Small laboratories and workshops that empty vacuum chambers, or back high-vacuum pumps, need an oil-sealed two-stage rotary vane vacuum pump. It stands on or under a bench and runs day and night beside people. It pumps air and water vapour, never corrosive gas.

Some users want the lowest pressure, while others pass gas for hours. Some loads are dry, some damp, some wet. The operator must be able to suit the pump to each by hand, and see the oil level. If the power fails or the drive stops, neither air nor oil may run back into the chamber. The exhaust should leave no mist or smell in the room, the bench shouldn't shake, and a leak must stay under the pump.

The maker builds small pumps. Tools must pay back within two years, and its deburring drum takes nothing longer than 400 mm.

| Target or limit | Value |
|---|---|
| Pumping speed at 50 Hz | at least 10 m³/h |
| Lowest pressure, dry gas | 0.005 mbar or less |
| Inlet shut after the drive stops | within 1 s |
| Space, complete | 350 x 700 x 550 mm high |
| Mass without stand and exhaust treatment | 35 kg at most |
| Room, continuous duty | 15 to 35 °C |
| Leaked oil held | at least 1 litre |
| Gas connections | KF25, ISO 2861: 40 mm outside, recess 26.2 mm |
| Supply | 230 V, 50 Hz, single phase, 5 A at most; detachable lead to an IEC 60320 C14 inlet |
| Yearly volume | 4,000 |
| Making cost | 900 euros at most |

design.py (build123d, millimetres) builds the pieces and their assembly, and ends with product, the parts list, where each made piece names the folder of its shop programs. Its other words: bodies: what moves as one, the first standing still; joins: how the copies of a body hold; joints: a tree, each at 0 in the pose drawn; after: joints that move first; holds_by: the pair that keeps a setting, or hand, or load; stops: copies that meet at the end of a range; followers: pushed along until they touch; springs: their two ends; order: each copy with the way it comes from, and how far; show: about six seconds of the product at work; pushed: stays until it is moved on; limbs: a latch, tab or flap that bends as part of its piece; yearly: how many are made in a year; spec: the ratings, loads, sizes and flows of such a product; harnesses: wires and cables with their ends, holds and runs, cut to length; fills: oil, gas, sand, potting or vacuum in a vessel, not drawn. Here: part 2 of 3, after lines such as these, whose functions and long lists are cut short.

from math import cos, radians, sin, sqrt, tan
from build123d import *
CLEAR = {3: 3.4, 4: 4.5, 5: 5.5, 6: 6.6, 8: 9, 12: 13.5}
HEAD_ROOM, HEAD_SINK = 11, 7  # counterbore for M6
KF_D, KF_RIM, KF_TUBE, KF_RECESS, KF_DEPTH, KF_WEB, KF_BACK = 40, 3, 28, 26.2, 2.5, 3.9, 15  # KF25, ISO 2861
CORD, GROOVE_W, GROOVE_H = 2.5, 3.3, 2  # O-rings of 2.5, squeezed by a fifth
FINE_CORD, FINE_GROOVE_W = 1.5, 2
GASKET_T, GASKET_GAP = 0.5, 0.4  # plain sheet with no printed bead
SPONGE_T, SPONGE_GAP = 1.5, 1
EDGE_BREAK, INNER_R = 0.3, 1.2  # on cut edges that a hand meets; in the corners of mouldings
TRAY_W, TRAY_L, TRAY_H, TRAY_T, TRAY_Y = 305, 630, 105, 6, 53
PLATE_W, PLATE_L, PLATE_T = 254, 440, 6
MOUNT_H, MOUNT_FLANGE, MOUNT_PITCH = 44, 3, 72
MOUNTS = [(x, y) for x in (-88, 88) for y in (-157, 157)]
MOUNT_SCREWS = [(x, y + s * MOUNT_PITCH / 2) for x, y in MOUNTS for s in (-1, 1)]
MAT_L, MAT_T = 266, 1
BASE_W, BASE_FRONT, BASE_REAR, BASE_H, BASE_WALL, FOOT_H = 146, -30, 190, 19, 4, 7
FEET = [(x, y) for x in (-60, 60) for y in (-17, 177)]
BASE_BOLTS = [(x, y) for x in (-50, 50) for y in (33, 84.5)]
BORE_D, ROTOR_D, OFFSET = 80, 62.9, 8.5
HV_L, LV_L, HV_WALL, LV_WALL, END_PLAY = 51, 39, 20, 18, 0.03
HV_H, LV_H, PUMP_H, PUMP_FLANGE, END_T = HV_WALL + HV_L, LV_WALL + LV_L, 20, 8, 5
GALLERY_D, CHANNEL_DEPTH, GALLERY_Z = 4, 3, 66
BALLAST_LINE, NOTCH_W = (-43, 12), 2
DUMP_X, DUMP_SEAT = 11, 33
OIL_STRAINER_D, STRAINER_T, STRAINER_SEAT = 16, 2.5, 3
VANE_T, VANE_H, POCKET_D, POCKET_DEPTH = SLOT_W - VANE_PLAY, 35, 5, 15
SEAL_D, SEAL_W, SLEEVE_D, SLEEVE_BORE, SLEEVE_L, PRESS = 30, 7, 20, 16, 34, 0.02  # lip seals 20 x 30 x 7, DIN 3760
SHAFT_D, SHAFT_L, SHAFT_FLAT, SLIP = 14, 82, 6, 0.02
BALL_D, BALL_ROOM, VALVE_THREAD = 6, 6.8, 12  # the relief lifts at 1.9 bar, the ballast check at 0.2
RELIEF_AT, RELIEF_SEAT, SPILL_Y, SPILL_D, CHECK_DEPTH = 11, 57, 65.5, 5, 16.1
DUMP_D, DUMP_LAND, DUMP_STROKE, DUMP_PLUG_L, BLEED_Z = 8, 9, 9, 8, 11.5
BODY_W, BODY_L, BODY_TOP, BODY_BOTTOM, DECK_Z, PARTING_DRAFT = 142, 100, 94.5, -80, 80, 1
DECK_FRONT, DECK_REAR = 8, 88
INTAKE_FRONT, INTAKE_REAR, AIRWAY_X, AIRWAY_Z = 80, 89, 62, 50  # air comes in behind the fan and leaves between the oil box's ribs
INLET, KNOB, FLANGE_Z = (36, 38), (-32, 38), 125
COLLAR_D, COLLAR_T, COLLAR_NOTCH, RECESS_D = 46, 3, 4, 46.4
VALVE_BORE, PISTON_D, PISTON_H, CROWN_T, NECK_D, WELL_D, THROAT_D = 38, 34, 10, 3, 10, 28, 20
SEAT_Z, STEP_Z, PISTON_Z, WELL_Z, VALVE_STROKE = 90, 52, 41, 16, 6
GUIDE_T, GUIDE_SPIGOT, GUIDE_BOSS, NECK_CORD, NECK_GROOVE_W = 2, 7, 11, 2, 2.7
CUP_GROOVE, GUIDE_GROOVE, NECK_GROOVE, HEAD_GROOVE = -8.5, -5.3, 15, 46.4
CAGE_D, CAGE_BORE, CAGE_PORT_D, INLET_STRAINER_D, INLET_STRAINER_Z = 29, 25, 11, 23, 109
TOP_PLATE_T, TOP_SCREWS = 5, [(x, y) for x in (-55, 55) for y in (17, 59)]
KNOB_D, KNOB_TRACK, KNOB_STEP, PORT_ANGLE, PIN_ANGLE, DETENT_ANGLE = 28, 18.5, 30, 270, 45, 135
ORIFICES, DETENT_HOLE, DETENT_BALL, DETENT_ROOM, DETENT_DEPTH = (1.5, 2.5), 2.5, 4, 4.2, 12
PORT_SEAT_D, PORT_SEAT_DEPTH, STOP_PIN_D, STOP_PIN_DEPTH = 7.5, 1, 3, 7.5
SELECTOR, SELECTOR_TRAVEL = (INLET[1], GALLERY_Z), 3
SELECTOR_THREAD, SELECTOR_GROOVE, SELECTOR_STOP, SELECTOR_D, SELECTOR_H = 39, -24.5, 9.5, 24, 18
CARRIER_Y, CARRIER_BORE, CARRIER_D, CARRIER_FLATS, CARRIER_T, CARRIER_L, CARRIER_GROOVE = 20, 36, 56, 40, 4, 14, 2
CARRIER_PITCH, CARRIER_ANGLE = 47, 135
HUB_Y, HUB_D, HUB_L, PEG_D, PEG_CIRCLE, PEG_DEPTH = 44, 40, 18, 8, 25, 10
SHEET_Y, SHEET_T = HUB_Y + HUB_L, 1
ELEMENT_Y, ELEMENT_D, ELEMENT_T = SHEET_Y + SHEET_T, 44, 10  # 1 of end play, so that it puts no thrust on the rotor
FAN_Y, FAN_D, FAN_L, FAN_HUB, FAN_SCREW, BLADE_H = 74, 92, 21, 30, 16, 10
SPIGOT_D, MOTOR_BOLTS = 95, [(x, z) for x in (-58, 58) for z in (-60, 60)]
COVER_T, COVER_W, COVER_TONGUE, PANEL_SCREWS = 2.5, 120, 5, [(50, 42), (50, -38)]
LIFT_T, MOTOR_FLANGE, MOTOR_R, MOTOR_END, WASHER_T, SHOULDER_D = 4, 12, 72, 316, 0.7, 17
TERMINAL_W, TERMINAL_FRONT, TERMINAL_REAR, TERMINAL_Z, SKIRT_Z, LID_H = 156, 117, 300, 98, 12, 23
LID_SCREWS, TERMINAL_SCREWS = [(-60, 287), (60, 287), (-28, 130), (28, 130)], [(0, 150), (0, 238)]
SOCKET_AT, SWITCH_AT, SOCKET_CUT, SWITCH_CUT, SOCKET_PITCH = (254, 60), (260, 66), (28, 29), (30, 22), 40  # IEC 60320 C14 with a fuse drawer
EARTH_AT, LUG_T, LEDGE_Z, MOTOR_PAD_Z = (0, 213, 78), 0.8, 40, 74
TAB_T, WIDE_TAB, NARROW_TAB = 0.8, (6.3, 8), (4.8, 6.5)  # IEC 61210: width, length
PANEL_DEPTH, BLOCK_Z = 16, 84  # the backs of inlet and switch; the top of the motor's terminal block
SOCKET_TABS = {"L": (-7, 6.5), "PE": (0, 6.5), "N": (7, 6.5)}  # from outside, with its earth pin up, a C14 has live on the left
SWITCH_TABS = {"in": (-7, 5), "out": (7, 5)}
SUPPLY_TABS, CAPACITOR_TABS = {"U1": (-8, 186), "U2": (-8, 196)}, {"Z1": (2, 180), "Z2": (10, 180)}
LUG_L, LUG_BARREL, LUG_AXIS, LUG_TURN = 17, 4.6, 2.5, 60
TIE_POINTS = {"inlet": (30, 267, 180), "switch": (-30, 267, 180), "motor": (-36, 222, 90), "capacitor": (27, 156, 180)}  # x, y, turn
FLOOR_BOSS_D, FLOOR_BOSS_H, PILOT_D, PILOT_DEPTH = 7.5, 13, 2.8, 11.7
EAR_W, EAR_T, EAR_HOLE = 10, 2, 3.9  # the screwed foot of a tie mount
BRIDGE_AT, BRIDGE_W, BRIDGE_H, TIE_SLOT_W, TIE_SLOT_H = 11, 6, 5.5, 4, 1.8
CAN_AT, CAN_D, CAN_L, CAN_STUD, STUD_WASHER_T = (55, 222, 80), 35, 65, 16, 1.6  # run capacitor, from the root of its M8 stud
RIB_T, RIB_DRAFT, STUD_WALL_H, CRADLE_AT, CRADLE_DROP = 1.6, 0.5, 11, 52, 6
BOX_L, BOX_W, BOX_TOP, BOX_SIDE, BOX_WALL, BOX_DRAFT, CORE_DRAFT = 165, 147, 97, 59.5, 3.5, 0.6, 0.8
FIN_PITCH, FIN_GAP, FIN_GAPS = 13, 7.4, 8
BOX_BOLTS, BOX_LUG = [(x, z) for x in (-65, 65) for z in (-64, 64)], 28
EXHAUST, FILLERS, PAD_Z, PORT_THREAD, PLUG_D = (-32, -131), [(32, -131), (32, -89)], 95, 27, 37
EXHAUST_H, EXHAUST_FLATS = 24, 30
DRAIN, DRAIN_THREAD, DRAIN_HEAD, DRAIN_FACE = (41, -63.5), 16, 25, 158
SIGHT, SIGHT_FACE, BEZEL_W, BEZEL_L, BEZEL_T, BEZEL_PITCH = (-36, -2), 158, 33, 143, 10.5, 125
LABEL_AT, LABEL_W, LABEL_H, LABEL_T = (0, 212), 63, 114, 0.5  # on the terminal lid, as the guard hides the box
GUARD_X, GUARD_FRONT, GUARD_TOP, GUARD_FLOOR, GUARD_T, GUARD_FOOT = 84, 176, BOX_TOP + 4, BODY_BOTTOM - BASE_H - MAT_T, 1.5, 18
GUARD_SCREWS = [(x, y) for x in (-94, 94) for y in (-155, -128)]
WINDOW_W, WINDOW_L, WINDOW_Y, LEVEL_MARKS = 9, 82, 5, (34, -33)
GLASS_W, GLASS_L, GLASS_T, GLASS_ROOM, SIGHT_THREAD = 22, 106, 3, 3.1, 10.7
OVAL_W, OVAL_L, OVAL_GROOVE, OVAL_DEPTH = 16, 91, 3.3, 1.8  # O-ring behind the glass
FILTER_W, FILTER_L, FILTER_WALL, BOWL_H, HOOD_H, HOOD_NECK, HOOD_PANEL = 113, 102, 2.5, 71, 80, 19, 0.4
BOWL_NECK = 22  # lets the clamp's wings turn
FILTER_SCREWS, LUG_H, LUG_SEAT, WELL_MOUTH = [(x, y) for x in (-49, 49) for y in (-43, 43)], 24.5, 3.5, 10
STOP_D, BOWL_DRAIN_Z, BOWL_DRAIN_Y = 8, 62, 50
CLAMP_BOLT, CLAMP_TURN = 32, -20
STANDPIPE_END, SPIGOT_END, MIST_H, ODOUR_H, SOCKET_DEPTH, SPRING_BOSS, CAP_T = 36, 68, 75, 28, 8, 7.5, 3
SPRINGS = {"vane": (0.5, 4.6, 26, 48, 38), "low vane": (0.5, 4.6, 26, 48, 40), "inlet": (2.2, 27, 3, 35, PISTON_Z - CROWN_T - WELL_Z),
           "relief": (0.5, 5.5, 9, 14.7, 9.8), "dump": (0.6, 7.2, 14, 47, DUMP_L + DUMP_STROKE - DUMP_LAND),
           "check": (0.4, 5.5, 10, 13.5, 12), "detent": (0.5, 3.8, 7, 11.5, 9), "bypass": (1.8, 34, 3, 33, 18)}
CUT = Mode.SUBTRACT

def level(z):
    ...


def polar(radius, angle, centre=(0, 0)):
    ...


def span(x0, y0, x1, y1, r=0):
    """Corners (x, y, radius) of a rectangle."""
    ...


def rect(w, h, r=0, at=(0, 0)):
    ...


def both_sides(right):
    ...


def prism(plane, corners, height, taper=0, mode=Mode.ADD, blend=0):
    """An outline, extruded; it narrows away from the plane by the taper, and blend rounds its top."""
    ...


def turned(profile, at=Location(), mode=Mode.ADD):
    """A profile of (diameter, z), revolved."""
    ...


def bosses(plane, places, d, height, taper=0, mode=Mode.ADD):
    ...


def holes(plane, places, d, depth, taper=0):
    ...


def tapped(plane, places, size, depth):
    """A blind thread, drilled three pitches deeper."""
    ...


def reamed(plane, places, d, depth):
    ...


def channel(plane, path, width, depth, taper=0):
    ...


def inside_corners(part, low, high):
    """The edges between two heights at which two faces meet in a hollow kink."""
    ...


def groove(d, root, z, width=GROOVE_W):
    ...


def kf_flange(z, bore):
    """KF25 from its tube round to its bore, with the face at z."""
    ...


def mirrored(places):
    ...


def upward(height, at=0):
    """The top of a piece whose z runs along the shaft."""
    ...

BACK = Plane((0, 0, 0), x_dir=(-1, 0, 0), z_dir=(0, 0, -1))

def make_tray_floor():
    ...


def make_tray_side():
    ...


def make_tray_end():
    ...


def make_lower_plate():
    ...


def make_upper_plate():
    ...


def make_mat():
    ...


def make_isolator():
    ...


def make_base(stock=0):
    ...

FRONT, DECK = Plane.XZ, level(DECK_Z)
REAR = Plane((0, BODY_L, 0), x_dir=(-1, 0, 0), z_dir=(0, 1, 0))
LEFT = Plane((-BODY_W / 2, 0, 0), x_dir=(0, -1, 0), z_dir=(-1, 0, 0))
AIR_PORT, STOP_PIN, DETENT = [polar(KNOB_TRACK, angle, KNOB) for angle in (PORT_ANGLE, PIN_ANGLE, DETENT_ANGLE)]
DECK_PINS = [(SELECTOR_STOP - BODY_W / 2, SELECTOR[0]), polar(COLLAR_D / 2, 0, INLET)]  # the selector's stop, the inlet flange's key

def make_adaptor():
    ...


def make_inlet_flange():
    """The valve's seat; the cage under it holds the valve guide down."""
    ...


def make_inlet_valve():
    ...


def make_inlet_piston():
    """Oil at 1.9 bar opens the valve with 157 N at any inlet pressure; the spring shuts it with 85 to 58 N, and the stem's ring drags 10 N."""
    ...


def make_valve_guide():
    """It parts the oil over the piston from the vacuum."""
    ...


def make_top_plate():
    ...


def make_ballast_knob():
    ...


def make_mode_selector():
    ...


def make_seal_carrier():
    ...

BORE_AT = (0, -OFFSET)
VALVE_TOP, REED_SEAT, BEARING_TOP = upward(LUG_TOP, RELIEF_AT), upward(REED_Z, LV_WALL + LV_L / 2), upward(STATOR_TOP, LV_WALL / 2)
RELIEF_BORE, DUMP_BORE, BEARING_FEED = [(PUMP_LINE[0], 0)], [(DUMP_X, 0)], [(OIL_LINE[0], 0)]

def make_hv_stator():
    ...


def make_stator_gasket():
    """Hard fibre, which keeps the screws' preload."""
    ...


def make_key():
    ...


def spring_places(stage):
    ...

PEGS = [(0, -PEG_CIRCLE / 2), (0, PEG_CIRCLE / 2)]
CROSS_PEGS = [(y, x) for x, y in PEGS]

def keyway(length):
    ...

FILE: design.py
def make_coupling_hub():
    with BuildPart() as p:
        turned([(SHAFT_D, 0), (HUB_D, 0), (HUB_D, HUB_L), (SHAFT_D, HUB_L)])
        reamed(level(HUB_L), PEGS, PEG_D, PEG_DEPTH)
        keyway(HUB_L)
        holes(Plane.YZ, [(0, HUB_L / 2)], 6, HUB_D / 2)
    return p.part


def make_coupling_element():
    with BuildPart() as p:
        bosses(Plane.XY, [(0, 0)], ELEMENT_D, ELEMENT_T, 1)
        holes(level(ELEMENT_T), CROSS_PEGS + [(0, 0)], PEG_D, ELEMENT_T)
        holes(level(ELEMENT_T), PEGS, PEG_D - 0.3, ELEMENT_T)  # grips the drive pins
    return p.part


def make_ducting_sheet():
    """It turns on the drive pins and closes the front of the fan's blades."""
    with BuildPart() as p:
        bosses(Plane.XY, [(0, 0)], FAN_D, SHEET_T)
        holes(level(SHEET_T), PEGS, PEG_D + 0.1, SHEET_T)
    return p.part


def fan_casting():
    eye = [(22.5, -6.5, 2), (35, -11.5, 3), (35, 11.5, 3), (22.5, 6.5, 2)]
    with BuildPart() as p:
        bosses(Plane.XY, [(0, 0)], FAN_D + 1, 3, 3)
        bosses(Plane.XY, [(0, 0)], FAN_HUB, FAN_L, 1.5)
        for blade in range(8):
            prism(Plane.XY.rotated((0, 0, 22.5 + 45 * blade)), span(24, -1.5, FAN_D / 2 - 1, 1.5, 1), -BLADE_H, 3)
            prism(Plane.XY.rotated((0, 0, 45 * blade)), eye, 3, -5, CUT)
        bosses(BACK, CROSS_PEGS, PEG_D, PEG_DEPTH, 1.5)
        bosses(Plane.XY, [(0, 0)], SHAFT_D - 0.8, FAN_L, 2.1, CUT)
    return p.part


def make_fan_coupling():
    with BuildPart() as p:
        add(fan_casting())
        Cylinder(FAN_D / 2, 3 * FAN_L, mode=Mode.INTERSECT)
        holes(level(FAN_L), [(0, 0)], SHAFT_D, FAN_L)
        keyway(FAN_L)
        holes(Plane.YZ, [(0, FAN_SCREW)], 6, FAN_HUB / 2)
    return p.part


# ---- Oil box; z runs from its mouth to the front

BOX_OUTLINE = span(-BOX_W / 2, BODY_BOTTOM, BOX_W / 2, BOX_TOP, 8)
BOX_ROOMS = [span(-56.5, -75, 56.5, 88.5, 6), span(-67.5, 78.5, -48, 91, 4), span(48, 78.5, 67.5, 91, 4)]
BOX_PORTS, PADS = [EXHAUST] + FILLERS, upward(PAD_Z)
BEZEL_SCREWS = [(0, -BEZEL_PITCH / 2), (0, BEZEL_PITCH / 2)]
SIGHT_SCREWS = [(SIGHT[0], SIGHT[1] + y) for _, y in BEZEL_SCREWS]
WINDOW = rect(WINDOW_W, WINDOW_L, 3, (0, WINDOW_Y))
OVAL = (Pos(SIGHT[0], SIGHT[1] + WINDOW_Y) * SlotOverall(OVAL_L, OVAL_W, rotation=90)).wire()


def seat_d(thread):
    """The counterbore for a plug's O-ring."""
    return thread + 6.5


def oil_box_casting(stock=0):
    inside = level(BOX_L - BOX_WALL)
    with BuildPart() as p:
        prism(Plane.XY, BOX_OUTLINE, BOX_L, BOX_DRAFT, blend=5)
        if stock:
            prism(Plane.XY, BOX_OUTLINE, -stock)
        for room in BOX_ROOMS:
            prism(level(-1), room, BOX_L - BOX_WALL + 1, CORE_DRAFT, CUT, 1.5)
        for side in (-1, 1):
            for gap in range(FIN_GAPS):
                y = (gap - (FIN_GAPS - 1) / 2) * FIN_PITCH
                prism(level(5), span(side * BOX_SIDE, y - FIN_GAP / 2, side * 80, y + FIN_GAP / 2, 1), BOX_L, -BOX_DRAFT, CUT)
                prism(level(5), span(side * AIRWAY_X, y - FIN_GAP / 2, side * 80, y + FIN_GAP / 2, 1), -6, 3, CUT)
            for y0, y1 in ((55, 74.5), (-73.5, -55)):
                prism(level(BOX_LUG), span(side * (BOX_SIDE - 0.2), y0, side * 80, y1, 1), BOX_L, -BOX_DRAFT, CUT)
                prism(level(-1), span(side * 60.4, y0 - 1, side * 70, y1 + 1, 3), BOX_LUG - 4, 2, CUT)
        holes(level(BOX_LUG), BOX_BOLTS, CLEAR[6], 5, -4)
        prism(upward(PAD_Z - 2), span(-57, -154, 57, -6, 6), 6, -20, CUT)  # spill well
        bosses(upward(PAD_Z - 2), BOX_PORTS, PLUG_D + 1, 2 + stock, 5)
        holes(upward(PAD_Z + 1), BOX_PORTS, PORT_THREAD - 2.5, 7, 4)
        prism(inside, span(-56, -75, SIGHT[0] + 21, 74, 2), -7.5, 5)  # pads behind the glass and the drain
        bosses(inside, SIGHT_SCREWS, 11, -18, 3)
        prism(inside, span(DRAIN[0] - 17, -75, 56, DRAIN[1] + 17, 2), -11.5, 3)
        prism(level(SIGHT_FACE + stock), rect(BEZEL_W + 1, BEZEL_L + 1, 6.5, SIGHT), 8, -4, CUT)
        prism(Plane((*SIGHT, SIGHT_FACE + 1)), WINDOW, -7, -4, CUT)
        prism(level(DRAIN_FACE + 0.5), span(DRAIN[0] - 14, -100, DRAIN[0] + 14, DRAIN[1] + 14, 10), 8, -4, CUT)
        holes(level(DRAIN_FACE + 1), [DRAIN], DRAIN_THREAD - 2.5, 8, 4)
    return p.part


def make_oil_box():
    with BuildPart() as p:
        add(oil_box_casting())
        holes(PADS, BOX_PORTS, PORT_THREAD, 12)
        holes(PADS, BOX_PORTS, seat_d(PORT_THREAD), GROOVE_H)
        holes(level(DRAIN_FACE + 0.5), [DRAIN], DRAIN_HEAD + 2, 0.5)
        holes(level(DRAIN_FACE), [DRAIN], DRAIN_THREAD, 9)
        holes(level(DRAIN_FACE), [DRAIN], seat_d(DRAIN_THREAD), GROOVE_H)
        tapped(level(SIGHT_FACE), SIGHT_SCREWS, 4, SIGHT_THREAD)
        with BuildSketch(Plane((SIGHT[0], SIGHT[1] + WINDOW_Y, SIGHT_FACE))):
            SlotOverall(OVAL_L + OVAL_GROOVE, OVAL_W + OVAL_GROOVE, rotation=90)
            SlotOverall(OVAL_L - OVAL_GROOVE, OVAL_W - OVAL_GROOVE, rotation=90, mode=CUT)
        extrude(amount=-OVAL_DEPTH, mode=CUT)
    return p.part


def make_oil_box_gasket():
    with BuildPart() as p:
        prism(Plane.XY, BOX_OUTLINE, GASKET_T)
        for room in BOX_ROOMS + [span(side * AIRWAY_X, -AIRWAY_Z, side * 80, AIRWAY_Z, 2) for side in (-1, 1)]:
            prism(Plane.XY, room, GASKET_T, mode=CUT)
        holes(level(GASKET_T), BOX_BOLTS, CLEAR[6], GASKET_T)
    return p.part


def make_bezel():
    face = level(BEZEL_T)
    with BuildPart() as p:
        prism(Plane.XY, rect(BEZEL_W, BEZEL_L, 6), BEZEL_T, 3, blend=1)
        prism(level(GLASS_ROOM), rect(GLASS_W + 0.6, GLASS_L + 0.6, 2), -GLASS_ROOM, -4.5, CUT)
        prism(level(GLASS_ROOM), WINDOW, BEZEL_T, -6, CUT)
        for side in (-1, 1):  # cored from behind
            for x0, y0, x1, y1 in ((6, -68, 13, -56), (8, -51, 11, 51), (6, 56, 13, 68)):
                prism(Plane.XY, span(side * x0, y0, side * x1, y1, 1), BEZEL_T - 3.5, 3, CUT)
        channel(face, [(0, -42), (0, 44)], 17, 1, 35)
        for y in LEVEL_MARKS:
            prism(face, rect(2 * BEZEL_W, 1.8, 0, (0, y)), -0.5, 15, CUT)
        for place in BEZEL_SCREWS:
            turned([(0, 0), (5.2, 0), (CLEAR[4], GLASS_ROOM), (CLEAR[4] + 0.1, BEZEL_T - 2.25), (9.1, BEZEL_T), (0, BEZEL_T)], Pos(place), CUT)
    return p.part


def make_sight_glass():
    with BuildPart() as p:
        prism(Plane.XY, rect(GLASS_W, GLASS_L, 2), GLASS_T)
    return p.part


def make_glass_o_ring():
    with BuildPart() as p:
        with BuildSketch(Plane(OVAL @ 0, x_dir=(0, 0, 1), z_dir=OVAL % 0)):
            Circle(CORD / 2)
        sweep(path=OVAL)
    return p.part


PLUG_L = 9


def plug(thread, head, grip):
    with BuildPart() as p:
        turned([(0, 0), (thread - 6, 0), (thread - 5.5, -PLUG_L), (thread, -PLUG_L), (thread, 0), (head, 0), (head, 3), (0, 3)])
        prism(level(3), rect(3, head - 3, 1.2), grip, 2)
    return p.part


def make_filler_plug():
    return plug(PORT_THREAD, PLUG_D, 11)


def make_drain_plug():
    return plug(DRAIN_THREAD, DRAIN_HEAD, 7)


EXHAUST_FOOT = [(PORT_THREAD - 2, -10), (PORT_THREAD, -9), *groove(PORT_THREAD, 24.8, -2.5, 2.5), (PLUG_D, 0), (PLUG_D, 4)]
EXHAUST_NECK = [(34, 4), (34, 10), (KF_TUBE, 11), *kf_flange(EXHAUST_H, THROAT_D)]


def make_exhaust_flange():
    with BuildPart() as p:
        turned([(THROAT_D, EXHAUST_FOOT[0][1]), *EXHAUST_FOOT, *EXHAUST_NECK])
        for side in (-1, 1):  # spanner flats, for 25 N m
            prism(level(EXHAUST_NECK[0][1]), span(-KF_D, side * EXHAUST_FLATS / 2, KF_D, side * KF_D), 8, mode=CUT)
    return p.part


# ---- Covers

def side_panel(hand):
    """Its inside face lies on z = 0; the lip reaches over the top cover's tongue."""
    lip = (COVER_W - BODY_W) / 2 + 0.3
    section = [(BODY_BOTTOM + 0.5, 0, 0), (BODY_TOP, 0, 5.5), (BODY_TOP + 0.15, lip, 0), (BOX_TOP + 0.15, lip, 0),
               (BOX_TOP, COVER_T, 8), (BODY_BOTTOM + 0.5, COVER_T, 0)]
    with BuildPart() as p:
        prism(Plane.YZ.offset(hand * 0.2), section, hand * (BODY_L - 0.4))
        holes(level(COVER_T), [(hand * y, z) for y, z in PANEL_SCREWS], CLEAR[4], COVER_T)
    return p.part


def make_right_panel():
    return side_panel(1)


def make_left_panel():
    with BuildPart() as p:
        add(side_panel(-1))
        holes(level(COVER_T), mirrored([SELECTOR]), SELECTOR_D + 1, COVER_T)
        for y in (INTAKE_FRONT, INTAKE_REAR):  # the fan's intake
            for z in (-46, 0, 46):
                channel(level(COVER_T), [(-y, z - 18), (-y, z + 18)], 5.5, COVER_T)
    return p.part


def scoop(wall):
    """The finger scoop between inlet and ballast knob."""
    half, d = 7 + wall, 50 + 2 * wall
    with BuildPart() as p:
        turned([(0, -half - 2), (d, -half), (d, half), (0, half + 2)], Pos(0, 68, 20.5) * Rot(0, 90, 0))
    return p.part


def make_top_cover():
    top = level(COVER_T)
    with BuildPart() as p:
        prism(Plane.XY, span(-COVER_W / 2, 0.2, COVER_W / 2, BODY_L - 0.2), COVER_T)
        for side in (-1, 1):  # tongues under the side panels
            prism(Plane.XY, span(side * (COVER_W / 2 - 2), DECK_FRONT + 0.3, side * (COVER_W / 2 + COVER_TONGUE), DECK_REAR - 0.3), -2)
        add(scoop(COVER_T))
        add(scoop(0), mode=CUT)
        split(bisect_by=top, keep=Keep.BOTTOM)
        holes(top, [INLET], KF_D + 0.8, COVER_T)
        holes(top, [KNOB], KNOB_D + 0.6, COVER_T)
        arrow = [(0, 22, 0), (5, 29, 0), (2.5, 29, 0), (2.5, 36, 0), (-2.5, 36, 0), (-2.5, 29, 0), (-5, 29, 0)]
        prism(Plane((*INLET, COVER_T)), arrow, 0.8)
        for step in range(3):  # ticks of the ballast positions
            prism(Plane(Pos(*KNOB, COVER_T) * Rot(0, 0, step * KNOB_STEP)), span(-1, 16, 1, 23), 0.8)
    return p.part


GUARD_FACE = FRONT.offset(GUARD_FRONT + GUARD_T)


def guard_half(hand):
    """Foot, side, roof and front, bent from one sheet; it stands clear of the hot oil box."""
    t, top, floor, wall = GUARD_T, GUARD_TOP, GUARD_FLOOR, GUARD_X
    section = [(1, top, 0), (1, top + t, 0), (wall + t, top + t, 2 * t), (wall + t, floor + t, t), (wall + GUARD_FOOT, floor + t, 0),
               (wall + GUARD_FOOT, floor, 0), (wall, floor, 2 * t), (wall, top, t)]
    front = [(-160, top, 0), (-160, top + t, 0), (-GUARD_FRONT - t, top + t, 2 * t), (-GUARD_FRONT - t, -85, 0),
             (-GUARD_FRONT, -85, 0), (-GUARD_FRONT, top, t)]
    with BuildPart() as p:
        prism(FRONT.offset(3), [(hand * x, z, r) for x, z, r in section], 163)
        prism(Plane.YZ.offset(hand), front, hand * (wall - 4))
        prism(level(floor), span(hand * (wall - 1), -118, hand * (wall + 20), 0), 14, mode=CUT)  # passes over mat and plate screws
        holes(level(floor + t), [(x, y) for x, y in GUARD_SCREWS if x * hand > 0], CLEAR[6], t)
        channel(GUARD_FACE, [(hand * 67, -25), (hand * 67, 50)], 10, t)  # lets the ribs' air out
    return p.part


def make_left_guard():
    with BuildPart() as p:
        add(guard_half(-1))
        holes(level(GUARD_TOP + GUARD_T), [EXHAUST], KF_D + 4, GUARD_T)
        prism(GUARD_FACE, rect(30, 100, 5, (SIGHT[0], SIGHT[1] + WINDOW_Y)), -GUARD_T, mode=CUT)  # shows the sight glass
    return p.part


def make_right_guard():
    with BuildPart() as p:
        add(guard_half(1))
        channel(level(GUARD_TOP + GUARD_T), FILLERS, PLUG_D + 9, GUARD_T)
        prism(GUARD_FACE, span(DRAIN[0] - 25, -90, DRAIN[0] + 25, DRAIN[1] + 25), -GUARD_T, mode=CUT)  # room to drain the oil
    return p.part


def make_lifting_plate():
    top = level(LIFT_T)
    with BuildPart() as p:
        prism(Plane.XY, both_sides([(BODY_W / 2, BODY_BOTTOM + 1, 4), (BODY_W / 2, BODY_TOP, 6), (57, BODY_TOP, 2),
                                    (57, 114, 3), (43, 114, 2), (13, 150, 10)]), LIFT_T)
        holes(top, [(0, 131)], 22, LIFT_T)  # eye
        holes(top, [(0, 0)], SPIGOT_D + 1, LIFT_T)
        holes(top, MOTOR_BOLTS, CLEAR[6], LIFT_T)
    return p.part


def terminal_outline(inset=0):
    return span(inset - TERMINAL_W / 2, TERMINAL_FRONT + inset, TERMINAL_W / 2 - inset, TERMINAL_REAR - inset, 11 - inset)


def terminal_wall(side, y, z):
    """A plane on the box's drafted side wall."""
    x = TERMINAL_W / 2 - (TERMINAL_Z - z) * tan(radians(1))
    return Plane((side * x, y, z), x_dir=(0, side, 0), z_dir=(side, 0, -tan(radians(1))))


SOCKET_WALL, SWITCH_WALL = terminal_wall(1, *SOCKET_AT), terminal_wall(-1, *SWITCH_AT)
SOCKET_SCREWS = [(-SOCKET_PITCH / 2, 0), (SOCKET_PITCH / 2, 0)]
PILLAR_TOP = TERMINAL_Z + SPONGE_GAP + LID_H - 4


def floor_window(grown=0):
    return span(-17 - grown, 170 - grown, 17 + grown, 222 + grown, 3 + grown)


def saddle(wall=0):
    """Room for the motor."""
    holes(FRONT, [(0, 0)], 2 * (MOTOR_R + 1 + wall), MOTOR_END)
    prism(level(MOTOR_PAD_Z + SPONGE_GAP + wall), floor_window(7.5 + wall), -15, -3, CUT, 0 if wall else INNER_R)


def terminal_room():
    with BuildPart() as p:
        prism(level(TERMINAL_Z), terminal_outline(COVER_T), LEDGE_Z + COVER_T - TERMINAL_Z, 1)
        saddle(COVER_T)
    return p.part


def sponge_frame(outside, inside):
    with BuildPart() as p:
        prism(Plane.XY, outside, SPONGE_T)
        prism(Plane.XY, inside, SPONGE_T, mode=CUT)
    return p.part


def make_saddle_gasket():
    return sponge_frame(floor_window(7), floor_window(1))


def make_lid_gasket():
    return sponge_frame(terminal_outline(0.3), terminal_outline(4.5))


def floor_seat(x, y, turn):
    """The top of a boss on the box's arched floor."""
    return Pos(x, y, round(sqrt((MOTOR_R + 1 + COVER_T) ** 2 - x ** 2)) + FLOOR_BOSS_H) * Rot(0, 0, turn)


def capacitor_ribs():
    """A slotted wall takes the stud, and a cradle the can"""
    x, y, z = CAN_AT
    inner, outer = x - CAN_D / 2 - 2, TERMINAL_W / 2 - COVER_T
    with BuildPart() as p:
        for at, top in ((y, z + STUD_WALL_H), (y - CRADLE_AT, z - CRADLE_DROP)):
            prism(level(top), span(inner, at, outer, at + RIB_T), LEDGE_Z - top, -RIB_DRAFT)
        bosses(FRONT.offset(RIB_T - y), [(x, z)], CAN_D, CAN_L, mode=CUT)
        bosses(FRONT.offset(-2 * RIB_T - y), [(x, z)], CLEAR[8], 3 * RIB_T, mode=CUT)
        prism(level(z), rect(CLEAR[8], 4 * RIB_T, 0, (x, y)), STUD_WALL_H, -1, CUT)
    return p.part


def make_terminal_box():
    """A saddle on the motor, with hollow pillars for the lid."""
    with BuildPart() as p:
        prism(level(TERMINAL_Z), terminal_outline(), SKIRT_Z - TERMINAL_Z, 1)
        add(terminal_room(), mode=CUT)
        for place in LID_SCREWS:
            turned([(0, LEDGE_Z), (14, LEDGE_Z), (11, PILLAR_TOP - 8), (7.5, PILLAR_TOP - 7), (7.2, PILLAR_TOP), (0, PILLAR_TOP)], Pos(place))
        add(capacitor_ribs())
        for place in TIE_POINTS.values():  # blind, so that the box stays shut
            seat = Plane(floor_seat(*place))
            bosses(seat, [(0, 0)], FLOOR_BOSS_D, -FLOOR_BOSS_H - 4, -RIB_DRAFT)
            holes(seat, [(0, 0)], PILOT_D, PILOT_DEPTH)
        fillet(inside_corners(p.part, LEDGE_Z, TERMINAL_Z), INNER_R)
        bosses(level(LEDGE_Z), LID_SCREWS, 9.5, PILLAR_TOP - 10 - LEDGE_Z, 1.2, CUT)
        holes(level(PILLAR_TOP), LID_SCREWS, PILOT_D, 10)
        prism(level(SKIRT_Z), terminal_outline(3.5), LEDGE_Z - SKIRT_Z, 1, CUT, INNER_R)
        saddle()
        bosses(level(MOTOR_R + 4), TERMINAL_SCREWS, 11, -4)
        holes(level(MOTOR_R + 4), TERMINAL_SCREWS, CLEAR[4], 4)
        prism(level(MOTOR_PAD_Z), floor_window(), 5, -3, CUT)
        prism(SOCKET_WALL.offset(1), rect(*SOCKET_CUT), -COVER_T - 2, mode=CUT)
        prism(SWITCH_WALL.offset(1), rect(*SWITCH_CUT), -COVER_T - 2, mode=CUT)
        holes(SOCKET_WALL.offset(1), SOCKET_SCREWS, CLEAR[3], COVER_T + 2)
    return p.part


def make_terminal_lid():
    def crown(inset):
        half, front, rear = TERMINAL_W / 2 - 0.5 - inset, TERMINAL_FRONT + 0.5 + inset, TERMINAL_REAR - 0.5 - inset
        return both_sides([(half - 16, front, 9 - inset), (half - 16, 138 + inset / 3, 8), (half, 160 + inset / 3, 10), (half, rear, 11 - inset)])

    with BuildPart() as p:
        prism(Plane.XY, crown(0), LID_H, 2, blend=5)
        prism(Plane.XY, terminal_outline(), 5, 2)
        prism(Plane.XY, crown(COVER_T), LID_H - COVER_T, 2, CUT, 2.5)
        prism(Plane.XY, terminal_outline(COVER_T), 5 - COVER_T, 2, CUT)
        bosses(level(LID_H - COVER_T), LID_SCREWS, 11, -1.5, 5)
        holes(level(LID_H), LID_SCREWS, 7.6, 1.5, 5)
        holes(level(LID_H), LID_SCREWS, 3.9, 4)
    return p.part


# ---- Mist filter; z runs from the joint to each shell's flange

def filter_outline(inset=0):
    """A cross, whose hollow corners let the screws pass."""
    quarter = [(54 - inset, 31 - inset, 5 - inset), (38 - inset, 31 - inset, 8 + inset), (38 - inset, 46 - inset, 5 - inset)]
    return both_sides([(x, -y, r) for x, y, r in reversed(quarter)] + quarter)


def filter_shell(height, neck, pipe_end, shoulder):
    def hull(inset):
        with BuildPart() as body:
            prism(Plane.XY, filter_outline(inset), height - inset, 1, blend=0 if inset else 1.5)
            for side in (-1, 1) if shoulder else ():
                split(bisect_by=Plane((side * 38, 0, height - inset), z_dir=(side * shoulder, 0, 15)), keep=Keep.BOTTOM)
            if inset:
                roof = body.faces().filter_by(lambda face: face.normal_at().Z > 0.5)
                fillet([edge for edge in roof.edges() if roof.edges().count(edge) == 1], INNER_R)
        return body.part

    with BuildPart() as p:
        add(hull(0))
        prism(Plane.XY, rect(FILTER_W, FILTER_L, 8), 3, 1)
        for x, y in FILTER_SCREWS:
            sx, sy = x / abs(x), y / abs(y)
            prism(Plane.XY, [(sx * 35.3, sy * 28.3, 1), (sx * FILTER_W / 2, sy * 28.3, 2), (sx * FILTER_W / 2, sy * FILTER_L / 2, 8),
                             (sx * 35.3, sy * FILTER_L / 2, 2)], LUG_H, 1)
            hollow = [(37.5, 30.5, 8), (54.3, 30.5, 1), (54.3, 36.4, 1), (42.4, 36.4, 5), (42.4, 48.8, 1), (37.5, 48.8, 1)]
            prism(Plane.XY, [(sx * u, sy * v, r) for u, v, r in hollow], LUG_H - FILTER_WALL, 0.6, CUT)
        bosses(BACK, FILTER_SCREWS, STOP_D, SPONGE_GAP / 2)  # the shells meet on these, through the gasket
        for at in (-18, 0, 18):
            prism(Plane.XY, rect(2.6, FILTER_L - 1, 0, (at, 0)), LUG_H + 3, 1)
            if shoulder:
                prism(Plane.XY, rect(FILTER_W - 2, 2.8, 0, (0, at)), height - shoulder + 3, 0.6)
        add(hull(FILTER_WALL), mode=CUT)
        turned([(0, pipe_end), (KF_TUBE - 1, pipe_end), (KF_TUBE, height - 1), *kf_flange(height + neck, 0)])
        holes(level(height + neck), [(0, 0)], 23, height + neck - pipe_end, 0.6)
        holes(level(LUG_H), FILTER_SCREWS, CLEAR[4], LUG_H + SPONGE_GAP)
    return p.part


def make_filter_hood():
    with BuildPart() as p:
        with BuildSketch(level(HOOD_H)):
            Rectangle(66, 80)
            Circle(KF_TUBE / 2 - 1, mode=CUT)
        extrude(amount=HOOD_PANEL)
        add(filter_shell(HOOD_H, HOOD_NECK, SPIGOT_END, 6))
        fillet(inside_corners(p.part, SPIGOT_END, HOOD_H + HOOD_NECK - KF_RIM).filter_by(GeomType.CIRCLE), INNER_R)  # round the neck
        for side in (-1, 1):  # ridges beside the shoulders
            prism(level(HOOD_H), rect(1.4, 80, 0, (side * 33, 0)), 0.8)
        holes(level(LUG_H), FILTER_SCREWS, WELL_MOUTH, LUG_H - LUG_SEAT, 0.6)
    return p.part


BOWL_DRAIN = upward(BOWL_DRAIN_Y, BOWL_DRAIN_Z)


def bowl_moulding():
    floor = BOWL_H - FILTER_WALL
    with BuildPart() as gussets:  # carry a push on the filter into its neck
        for k in range(8):
            prism(level(floor).rotated((0, 0, 22.5 + 45 * k)), span(12.5, -1, 39, 1), -24, 0.6)
        turned([(0, floor), (80, floor), (80, floor - 1), (24, floor - 23), (0, floor - 23)], mode=Mode.INTERSECT)
    with BuildPart() as p:
        add(filter_shell(BOWL_H, BOWL_NECK, STANDPIPE_END, 0))
        add(gussets.part)
        with BuildSketch(level(LUG_SEAT)):  # nut traps
            with Locations(*FILTER_SCREWS):
                RegularPolygon(3.6, 6, major_radius=False)
        extrude(amount=4, taper=-1, mode=CUT)
        holes(level(LUG_H), FILTER_SCREWS, WELL_MOUTH, LUG_H - LUG_SEAT - 3.5, 0.6)
        prism(Plane.YZ.offset(-8), [(45, 0, 0), (46.5, 0, 0), (45.4, BOWL_DRAIN_Z, 0), (44, BOWL_DRAIN_Z, 0)], 16)  # level window
        bosses(BOWL_DRAIN, [(0, 0)], 15, -6, -2)
        holes(BOWL_DRAIN, [(0, 0)], 8.5, 6.2, 1)
    return p.part


def make_filter_bowl():
    with BuildPart() as p:
        add(bowl_moulding())
        holes(BOWL_DRAIN, [(0, 0)], 10, 10)
    return p.part


def make_filter_gasket():
    with BuildPart() as p:
        prism(Plane.XY, rect(FILTER_W - 0.5, FILTER_L - 0.5, 7.5), SPONGE_T)
        prism(Plane.XY, filter_outline(FILTER_WALL), SPONGE_T, mode=CUT)
        holes(level(SPONGE_T), FILTER_SCREWS, STOP_D + 0.3, SPONGE_T)
    return p.part


# ---- Bought parts

def filter_element(d, height, hollow):
    """The spring boss enters no pipe or socket, so the hood stays open over an element that is upside down."""
    boss = [(30, height), (30, height + SPRING_BOSS), (26, height + SPRING_BOSS), (26, height)]
    socket = [(23, SOCKET_DEPTH), (KF_TUBE - 0.9, SOCKET_DEPTH), (KF_TUBE - 0.3, SOCKET_DEPTH / 2), (KF_TUBE + 6, 0)]
    with BuildPart() as p:
        turned([(d, 0), (d, height), *boss, (0, height), (0, height - CAP_T), (hollow, height - CAP_T),
                (hollow, SOCKET_DEPTH + CAP_T), (23, SOCKET_DEPTH + CAP_T), *socket])
        for flutes in (rect(36, 10), rect(10, 36)):  # pass the gas once the element lifts at 0.3 bar
            prism(Plane.XY, flutes, SOCKET_DEPTH, mode=CUT)
    return p.part


def make_odour_element():
    with BuildPart() as p:
        add(filter_element(56, ODOUR_H, 30))
        holes(level(ODOUR_H), [(0, 0)] + [polar(6.5, 60 * k) for k in range(6)], 4.5, CAP_T)  # under the umbrella valve
    return p.part


def make_umbrella_valve():
    with BuildPart() as p:
        turned([(0, -2.5), (6, -2.5), (21, -0.8), (21, 0), (4.5, 0), (4.5, CAP_T), (5.7, CAP_T), (3.5, CAP_T + 3), (0, CAP_T + 3)])
    return p.part


def strainer(d):
    # Gauze of 0.25 in a thin rim that is 0.1 tight, drawn as a coarse grid
    with BuildPart() as p:
        for at in range(-8, 9, 4):
            for wire in (rect(d, 0.5, 0, (0, at)), rect(0.5, d, 0, (at, 0))):
                prism(Plane.XY, wire, 0.5)
        Cylinder(d / 2 - 0.1, 1, mode=Mode.INTERSECT)
        add(ring(d - 0.7, d + 0.1, STRAINER_T))
    return p.part


def make_dump_plug():
    with BuildPart() as p:
        turned([(0, -DUMP_PLUG_L), (10, -DUMP_PLUG_L), (10, 0), (14, 0), (14, 3), (0, 3)])
        with BuildSketch(level(3)):
            RegularPolygon(2.5, 6, major_radius=False)
        extrude(amount=-5, mode=CUT)
    return p.part


def make_rating_plate():
    with BuildPart() as p:
        prism(Plane.XY, rect(LABEL_W, LABEL_H, 5.5, LABEL_AT), LABEL_T)
    return p.part


def make_centring_ring():
    with BuildPart() as p:
        web = KF_WEB / 2
        turned([(24, -web - 2), (26, -web - 2), *groove(26, 28, -web, KF_WEB), (26, web + 2), (24, web + 2)])
    return p.part


def make_clamp_jaw():
    # Half of a KF25 clamp, with plain lugs for its hinge and fork
    def flank(d):
        return KF_WEB / 2 + KF_RIM + (KF_D - d) / 2 * tan(radians(KF_BACK))

    with BuildPart() as p:
        prism(level(-6), span(0, -CLAMP_BOLT - 6, 9, 34, 2), 12)
        bosses(level(-8), [(0, 0)], 54, 16)
        turned([(0, -8), (31, -8), (31, -flank(31)), (44.5, -flank(44.5)), (44.5, flank(44.5)), (31, flank(31)), (31, 8), (0, 8)], mode=CUT)
        split(bisect_by=Plane.YZ)
        prism(level(-8), span(-1, -40, 1, 0), 16, mode=CUT)
        holes(Plane.YZ.offset(9), [(-CLAMP_BOLT, 0)], 5.2, 9)
    return p.part


def make_wing_screw():
    with BuildPart() as p:
        turned([(0, -9), (5, -9), (5, 9), (12, 9), (10, 28), (0, 28)], Rot(0, 90, 0))
        prism(level(-1.5), [(14, -4, 0), (30, -19, 3), (41, -11, 3), (30, 0, 0), (41, 11, 3), (30, 19, 3), (14, 4, 0)], 3)
    return p.part


def make_bowl_plug():
    with BuildPart() as p:
        turned([(0, -8), (10, -8), (10, 0), (15, 0), (15, 8), (13, 9), (0, 9)])
    return p.part


def tabs(face, places, size, turn=0, way=1):
    """Blades for push-on receptacles, with their width along y until they are turned."""
    width, length = size
    for place in places:
        prism(Plane(face.location * Pos(place) * Rot(0, 0, turn)), rect(TAB_T, width), way * length)


def make_motor():
    face = BODY_L + LIFT_T
    with BuildPart() as p:
        bosses(FRONT.offset(-face), [(0, 0)], 2 * MOTOR_R - 2, face - 252)
        for z in range(-65, 66, 13):
            prism(FRONT.offset(-face), rect(160, 9, 0, (0, z)), face - 252, mode=CUT)
        prism(FRONT.offset(-face), rect(14, 2 * MOTOR_R), face - 252)
        turned([(0, face - 8), (SPIGOT_D - 0.04, face - 8), (SPIGOT_D - 0.04, face), (120, face), (120, 252), (2 * MOTOR_R, 252),
                (2 * MOTOR_R, MOTOR_END), (0, MOTOR_END)], Rot(-90, 0, 0))
        fillet(p.edges().group_by(Axis.Y)[-1], 16)
        for z in range(-40, 41, 10):  # grille of the fan cowl
            prism(FRONT.offset(-MOTOR_END), rect(2 * sqrt(50 ** 2 - z ** 2), 5, 0, (0, z)), 3, mode=CUT)
        prism(FRONT.offset(-face), span(-BOX_W / 2, BODY_BOTTOM + 1, BOX_W / 2, BOX_TOP, 8), -MOTOR_FLANGE)
        holes(REAR.offset(LIFT_T + MOTOR_FLANGE), MOTOR_BOLTS, CLEAR[6], MOTOR_FLANGE)
        holes(REAR.offset(LIFT_T + MOTOR_FLANGE), MOTOR_BOLTS, HEAD_ROOM, HEAD_SINK)
        holes(FRONT, [(0, 0)], SHOULDER_D + 0.06, face + 40)
        prism(level(MOTOR_PAD_Z), floor_window(7), -24)  # terminal pad, block and earth post
        prism(level(BLOCK_Z), span(-14, 174, 14, 202), -26)
        tabs(level(BLOCK_Z), SUPPLY_TABS.values(), WIDE_TAB, 90)
        tabs(level(BLOCK_Z), CAPACITOR_TABS.values(), NARROW_TAB)  # the capacitor's leads don't go onto the supply's tabs
        bosses(level(58), [EARTH_AT[:2]], 10, EARTH_AT[2] - 58)
        holes(level(EARTH_AT[2]), [EARTH_AT[:2]], 4, 15)
        holes(level(MOTOR_R), TERMINAL_SCREWS, 4, 11)
    return p.part


def make_motor_shaft():
    with BuildPart() as p:
        bosses(level(1), [(0, 0)], SHAFT_D - SLIP, FAN_L)
        bosses(level(FAN_L), [(0, 0)], SHOULDER_D, BODY_L + LIFT_T + 39 - FAN_Y - FAN_L)
        prism(Plane.XY, span(-SHAFT_FLAT, -SHAFT_D, -SHAFT_D, SHAFT_D), FAN_L, mode=CUT)
        add(Pos(0, 0, FAN_L / 2) * make_key(), mode=CUT)
    return p.part


def panel_part(cut, flange, terminals, size):
    """Flange, body and blade terminals of a part that sits in a wall."""
    prism(Plane.XY, flange, 3)
    prism(Plane.XY, rect(cut[0] - 0.2, cut[1] - 0.2, 1), -PANEL_DEPTH)
    tabs(level(-PANEL_DEPTH), terminals.values(), size, way=-1)

def make_mains_inlet():
    """The fuse drawer lies under the socket and opens only with the cord out."""
    with BuildPart() as p:
        panel_part(SOCKET_CUT, both_sides([(15, -16.5, 3), (30, 0, 5), (15, 16.5, 3)]), SOCKET_TABS, NARROW_TAB)
        prism(Plane.XY, rect(30, 23, 3, (0, 5)), 9)
        prism(level(9), both_sides([(12.2, -3, 1), (12.2, 8, 1), (7, 13, 1)]), -17, mode=CUT)
        for pin in ((-7, 3), (0, 7), (7, 3)):
            prism(level(-8), rect(2, 4, 0, pin), 14)
        prism(Plane.XY, rect(26, 8, 1, (0, -11.5)), 5)
        holes(level(3), SOCKET_SCREWS, CLEAR[3], 3)
    return p.part


def make_switch():
    with BuildPart() as p:
        panel_part(SWITCH_CUT, rect(36, 26, 2), SWITCH_TABS, WIDE_TAB)
        prism(Plane.XZ.offset(-9), [(-13, 3, 0), (13, 3, 0), (13, 10, 1), (0, 6, 0), (-13, 6, 1)], 18)
        for side in (-1, 1):  # barbs
            x = side * (SWITCH_CUT[0] / 2 - 0.1)
            prism(Plane.XZ.offset(-3), [(x, -COVER_T, 0), (x + side * 0.6, -COVER_T, 0), (x, -9, 0)], 6)
    return p.part


def make_earth_lug():
    with BuildPart() as p:
        bosses(Plane.XY, [(0, 0)], 8, LUG_T)
        prism(Plane.XY, span(0, -2, LUG_L, 2), LUG_T)
        bosses(Plane.YZ.offset(LUG_L), [(0, LUG_AXIS)], LUG_BARREL, -10)
        holes(level(LUG_T), [(0, 0)], 4.3, LUG_T)
    return p.part


def make_capacitor():
    with BuildPart() as p:
        turned([(0, -CAN_STUD), (8, -CAN_STUD), (8, 0), (16, 0), (16, 1), (CAN_D - 2, 1), (CAN_D, 2), (CAN_D, CAN_L), (0, CAN_L)])
    return p.part


def ear(reach):
    prism(Plane.XY, span(-EAR_W / 2, -EAR_W / 2, EAR_W / 2, reach, 1), EAR_T)
    holes(level(EAR_T), [(0, 0)], EAR_HOLE, EAR_T)


def make_tie_mount():
    """The wires lie along x on its bridge, clear of the screw"""
    with BuildPart() as p:
        ear(BRIDGE_AT + BRIDGE_W / 2)
        prism(Plane.XY, rect(EAR_W, BRIDGE_W, 1, (0, BRIDGE_AT)), BRIDGE_H, blend=0.5)
        prism(level(EAR_T), rect(TIE_SLOT_W, BRIDGE_W, 0, (0, BRIDGE_AT)), TIE_SLOT_H, mode=CUT)
    return p.part


def ring(bore, outside, height):
    with BuildPart() as p:
        turned([(bore, 0), (outside, 0), (outside, height), (bore, height)])
    return p.part


def spring(name):
    # The room that the fitted coil takes
    wire, outside, _, _, fitted = SPRINGS[name]
    return ring(outside - 2 * wire, outside, fitted)


def o_ring(bore, cord=CORD):
    return Torus((bore + cord) / 2, cord / 2)


def dowel(d, length):
    with BuildPart() as p:
        bosses(Plane.XY, [(0, 0)], d, length)
        chamfer(p.edges().filter_by(GeomType.CIRCLE), d / 10)
    return p.part


def lock_nut(d, flats, hexagon, height):
    with BuildPart() as p:
        with BuildSketch():
            RegularPolygon(flats / 2, 6, major_radius=False)
            Circle(d / 2, mode=CUT)
        extrude(amount=hexagon)
        turned([(d, hexagon), (0.94 * flats, hexagon), (0.8 * flats, height), (d, height)])
    return p.part


def screw(kind, d, length):
    head = {"cap": [(d, 0), (1.5 * d + (d < 12), 0), (1.5 * d + (d < 12), 0.9 * d), (1.4 * d, d)],
            "button": [(d, 0), (1.8 * d, 0), (1.7 * d, 0.2 * d), (0.8 * d, 0.55 * d)],
            "pan": [(d, 0), (1.9 * d, 0), (1.9 * d, 0.4 * d), (1.2 * d, 0.8 * d)],
            "sunk": [(d, -0.62 * d), (2.24 * d, 0)], "set": [(d, 0)]}[kind]
    with BuildPart() as p:
        turned([(0, -length), (0.8 * d, -length), (d, 0.1 * d - length), *head, (0, head[-1][1])])
        with BuildSketch(level(head[-1][1])):
            RegularPolygon(d * (0.48 if kind == "cap" else 0.3), 6)
        extrude(amount=-0.4 * d, mode=CUT)
    return p.part


# ---- Places

LOWER_Z = TRAY_T + PLATE_T
UPPER_Z = LOWER_Z + MOUNT_H + PLATE_T
AXIS_Z = UPPER_Z + MAT_T + BASE_H - BODY_BOTTOM
PUMP, FLIP = Pos(0, 0, AXIS_Z), Rot(180, 0, 0)
CARTRIDGE = PUMP * Rot(90, 0, 0) * Pos(0, 0, GASKET_GAP)
LV_STAGE = CARTRIDGE * Pos(0, 0, HV_H)
OIL_PUMP = LV_STAGE * Pos(0, 0, LV_H)
DRIVE = PUMP * Rot(-90, 0, 0)
MOTOR_SEATS = [DRIVE * Pos(x, y, BODY_L + LIFT_T + MOTOR_FLANGE - HEAD_SINK) for x, y in MOTOR_BOLTS]
HV_REACH = sqrt(((BORE_D - VANE_T) / 2) ** 2 - OFFSET ** 2) + VANE_T / 2
HV_VANES = [CARTRIDGE * Pos(0, 0, HV_WALL + HV_L / 2) * Rot(0, 0, a) * Rot(0, 90, 0) * Pos(0, 0, HV_REACH - VANE_H) for a in (0, 180)]
LV_VANES = [LV_STAGE * Pos(*BORE_AT, LV_WALL + LV_L / 2) * Rot(0, 0, a) * Rot(0, 90, 0) * Pos(0, 0, BORE_D / 2 - VANE_H) for a in (90, 270)]
HV_SPRINGS = [HV_VANES[0] * Pos(x, y, POCKET_DEPTH) * FLIP for x, y in spring_places(HV_L)]
LV_SPRINGS = [LV_VANES[0] * Pos(x, y, POCKET_DEPTH) * FLIP for x, y in spring_places(LV_L)]
REED = LV_STAGE * REED_SEAT.location
VALVE_AT, GUIDE_AT = PUMP * Pos(*INLET, PISTON_Z), PUMP * Pos(*INLET, STEP_Z)
INLET_SPRING = PUMP * Pos(*INLET, WELL_Z)
SELECTOR_AT = PUMP * LEFT.location * Pos(mirrored([SELECTOR])[0])
CARRIER_AT = PUMP * Pos(0, CARRIER_Y) * Rot(90, 0, CARRIER_ANGLE)
SIGHT_AT = CARTRIDGE * Pos(*SIGHT, SIGHT_FACE)
PORTS = [PUMP * Pos(x, y - GASKET_GAP, PAD_Z) for x, y in BOX_PORTS]
CLAMP_AT = PORTS[0] * Pos(0, 0, EXHAUST_H + KF_WEB / 2)
FILTER = CLAMP_AT * Pos(0, 0, KF_WEB / 2 + BOWL_NECK + BOWL_H)
BYPASS_SPRING = FILTER * Pos(0, 0, MIST_H - STANDPIPE_END - SOCKET_DEPTH)
ODOUR_AT = FILTER * Pos(0, 0, SPONGE_GAP + SPIGOT_END + SOCKET_DEPTH) * FLIP
SOCKET, SWITCH = PUMP * SOCKET_WALL.location, PUMP * SWITCH_WALL.location
EARTH_LUG = PUMP * Pos(EARTH_AT) * Rot(0, 0, LUG_TURN)
TIE_MOUNTS = [PUMP * floor_seat(*place) for place in TIE_POINTS.values()]
STUD_SEAT = (STUD_WALL_H + CLEAR[8] / 2) * tan(radians(RIB_DRAFT))
CAPACITOR = PUMP * Pos(CAN_AT) * Rot(90, 0, 0) * Pos(0, 0, STUD_SEAT)
STUD_WASHER = PUMP * Pos(CAN_AT) * Rot(-90, 0, 0) * Pos(0, 0, RIB_T + STUD_SEAT)


def nested(ball, hole):
    """From the mouth of a hole to the middle of the ball that lies in it."""
    return Pos(0, 0, sqrt(ball ** 2 - hole ** 2) / 2)


def on_ball(ball, name):
    return nested(ball, SPRINGS[name][1] - 2 * SPRINGS[name][0])


RELIEF_BALL = CARTRIDGE * upward(RELIEF_SEAT, RELIEF_AT).location * Pos(*RELIEF_BORE) * nested(BALL_D, GALLERY_D)
DUMP_AT = CARTRIDGE * upward(DUMP_SEAT, RELIEF_AT).location * Pos(*DUMP_BORE)
DUMP_SPRING = DUMP_AT * Pos(0, 0, DUMP_LAND)
CHECK_BALL = CARTRIDGE * Pos(*BALLAST_LINE, HV_H - CHECK_DEPTH) * nested(BALL_D, GALLERY_D)
KNOB_Z = DECK_Z - COLLAR_T + 0.1
DETENT_AT = PUMP * Pos(*DETENT, KNOB_Z) * FLIP * nested(DETENT_BALL, DETENT_HOLE)

if __name__ == "__main__":
    assembly = Compound(children=[
        Pos(0, TRAY_Y) * make_tray_floor(),  # Tray floor-1
        *[Pos(s * TRAY_W / 2, TRAY_Y, TRAY_H / 2) * Rot(0, -90 * s, 0) * make_tray_side() for s in (-1, 1)],  # Tray side
        *[Pos(0, TRAY_Y + s * TRAY_L / 2, TRAY_H / 2) * Rot(90 * s, 0, 0) * make_tray_end() for s in (-1, 1)],  # Tray end
        Pos(0, TRAY_Y, TRAY_T) * make_lower_plate(),  # Lower plate-1
        *[Pos(x, TRAY_Y + y, LOWER_Z) * make_isolator() for x, y in MOUNTS],  # Isolator
        *[Pos(x, TRAY_Y + y, LOWER_Z + MOUNT_FLANGE) * screw("cap", 6, 8) for x, y in MOUNT_SCREWS],  # Isolator screw
        Pos(0, TRAY_Y, UPPER_Z - PLATE_T) * make_upper_plate(),  # Upper plate-1
        *[Pos(x, TRAY_Y + y, UPPER_Z) * screw("cap", 12, 25) for x, y in MOUNTS],  # Plate screw
        PUMP * make_left_guard(),  # Left guard-1
        PUMP * make_right_guard(),  # Right guard-1
        *[Pos(x, y, UPPER_Z + GUARD_T) * screw("cap", 6, 8) for x, y in GUARD_SCREWS],  # Guard screw
        Pos(0, TRAY_Y, UPPER_Z) * make_mat(),  # Mat-1
        Pos(0, 0, UPPER_Z + MAT_T) * make_base(),  # Base-1
        *[Pos(x, y, UPPER_Z - PLATE_T) * FLIP * screw("cap", 8, 25) for x, y in FEET],  # Foot screw
        *[Pos(x, y, UPPER_Z + MAT_T + FOOT_H) * lock_nut(8, 13, 6.8, 9.2) for x, y in FEET],  # Foot nut
        *[PUMP * Pos(x, y, BODY_BOTTOM - BASE_WALL) * FLIP * screw("cap", 6, 16) for x, y in BASE_BOLTS],  # Base screw
        PUMP * make_adaptor(),  # Adaptor-1
        INLET_SPRING * spring("inlet"),  # Inlet spring-1
        VALVE_AT * make_inlet_valve(),  # Inlet valve-1
        VALVE_AT * make_inlet_piston(),  # Inlet piston-1
        VALVE_AT * Pos(0, 0, -CROWN_T) * FLIP * screw("cap", 5, 12),  # Piston screw-1
        GUIDE_AT * make_valve_guide(),  # Valve guide-1
        GUIDE_AT * Pos(0, 0, GUIDE_GROOVE + GROOVE_W / 2) * o_ring(30),  # Guide O-ring-1
        VALVE_AT * Pos(0, 0, HEAD_GROOVE + 1.5) * o_ring(18, 3),  # Seat O-ring-1
        PUMP * Pos(*INLET, DECK_Z) * make_inlet_flange(),  # Inlet flange-1
        PUMP * Pos(*INLET, DECK_Z + CUP_GROOVE + GROOVE_W / 2) * o_ring(34),  # Bore O-ring-1
        VALVE_AT * Pos(0, 0, NECK_GROOVE + NECK_GROOVE_W / 2) * o_ring(6.5, NECK_CORD),  # Neck O-ring-1
        PUMP * Pos(*INLET, INLET_STRAINER_Z) * strainer(INLET_STRAINER_D),  # Inlet strainer-1
        PUMP * Pos(*AIR_PORT, KNOB_Z - 0.55) * o_ring(4, FINE_CORD),  # Ballast O-ring-1
        PUMP * Pos(*STOP_PIN, DECK_Z - COLLAR_T - STOP_PIN_DEPTH) * dowel(STOP_PIN_D, 10),  # Stop pin-1
        *[PUMP * Pos(x, y, DECK_Z) * FLIP * dowel(STOP_PIN_D, 10) for x, y in DECK_PINS],  # Stop pin
        DETENT_AT * on_ball(DETENT_BALL, "detent") * spring("detent"),  # Detent spring-1
        DETENT_AT * Sphere(DETENT_BALL / 2),  # Detent ball-1
        PUMP * Pos(*KNOB, KNOB_Z) * make_ballast_knob(),  # Ballast knob-1
        PUMP * Pos(0, 0, DECK_Z) * make_top_plate(),  # Top plate-1
        *[PUMP * Pos(x, y, DECK_Z + TOP_PLATE_T) * screw("cap", 6, 16) for x, y in TOP_SCREWS],  # Top screw
        SELECTOR_AT * make_mode_selector(),  # Mode selector-1
        SELECTOR_AT * Pos(0, 0, SELECTOR_GROOVE + FINE_GROOVE_W / 2) * o_ring(9.5, FINE_CORD),  # Selector O-ring-1
        CARRIER_AT * make_seal_carrier(),  # Seal carrier-1
        CARRIER_AT * Pos(0, 0, CARRIER_GROOVE + GROOVE_W / 2) * o_ring(32),  # Carrier O-ring-1
        *[CARRIER_AT * Pos(s * CARRIER_PITCH / 2, 0, -CARRIER_T) * FLIP * screw("cap", 4, 16) for s in (-1, 1)],  # Carrier screw
        *[at * ring(SLEEVE_D, SEAL_D, SEAL_W) for at in (CARRIER_AT * Pos(0, 0, CARRIER_L - SEAL_W), CARTRIDGE)],  # Shaft seal
        CARTRIDGE * Pos(0, 0, -GASKET_GAP) * make_stator_gasket(),  # Stator gasket-1
        CARTRIDGE * make_hv_stator(),  # HV stator-1
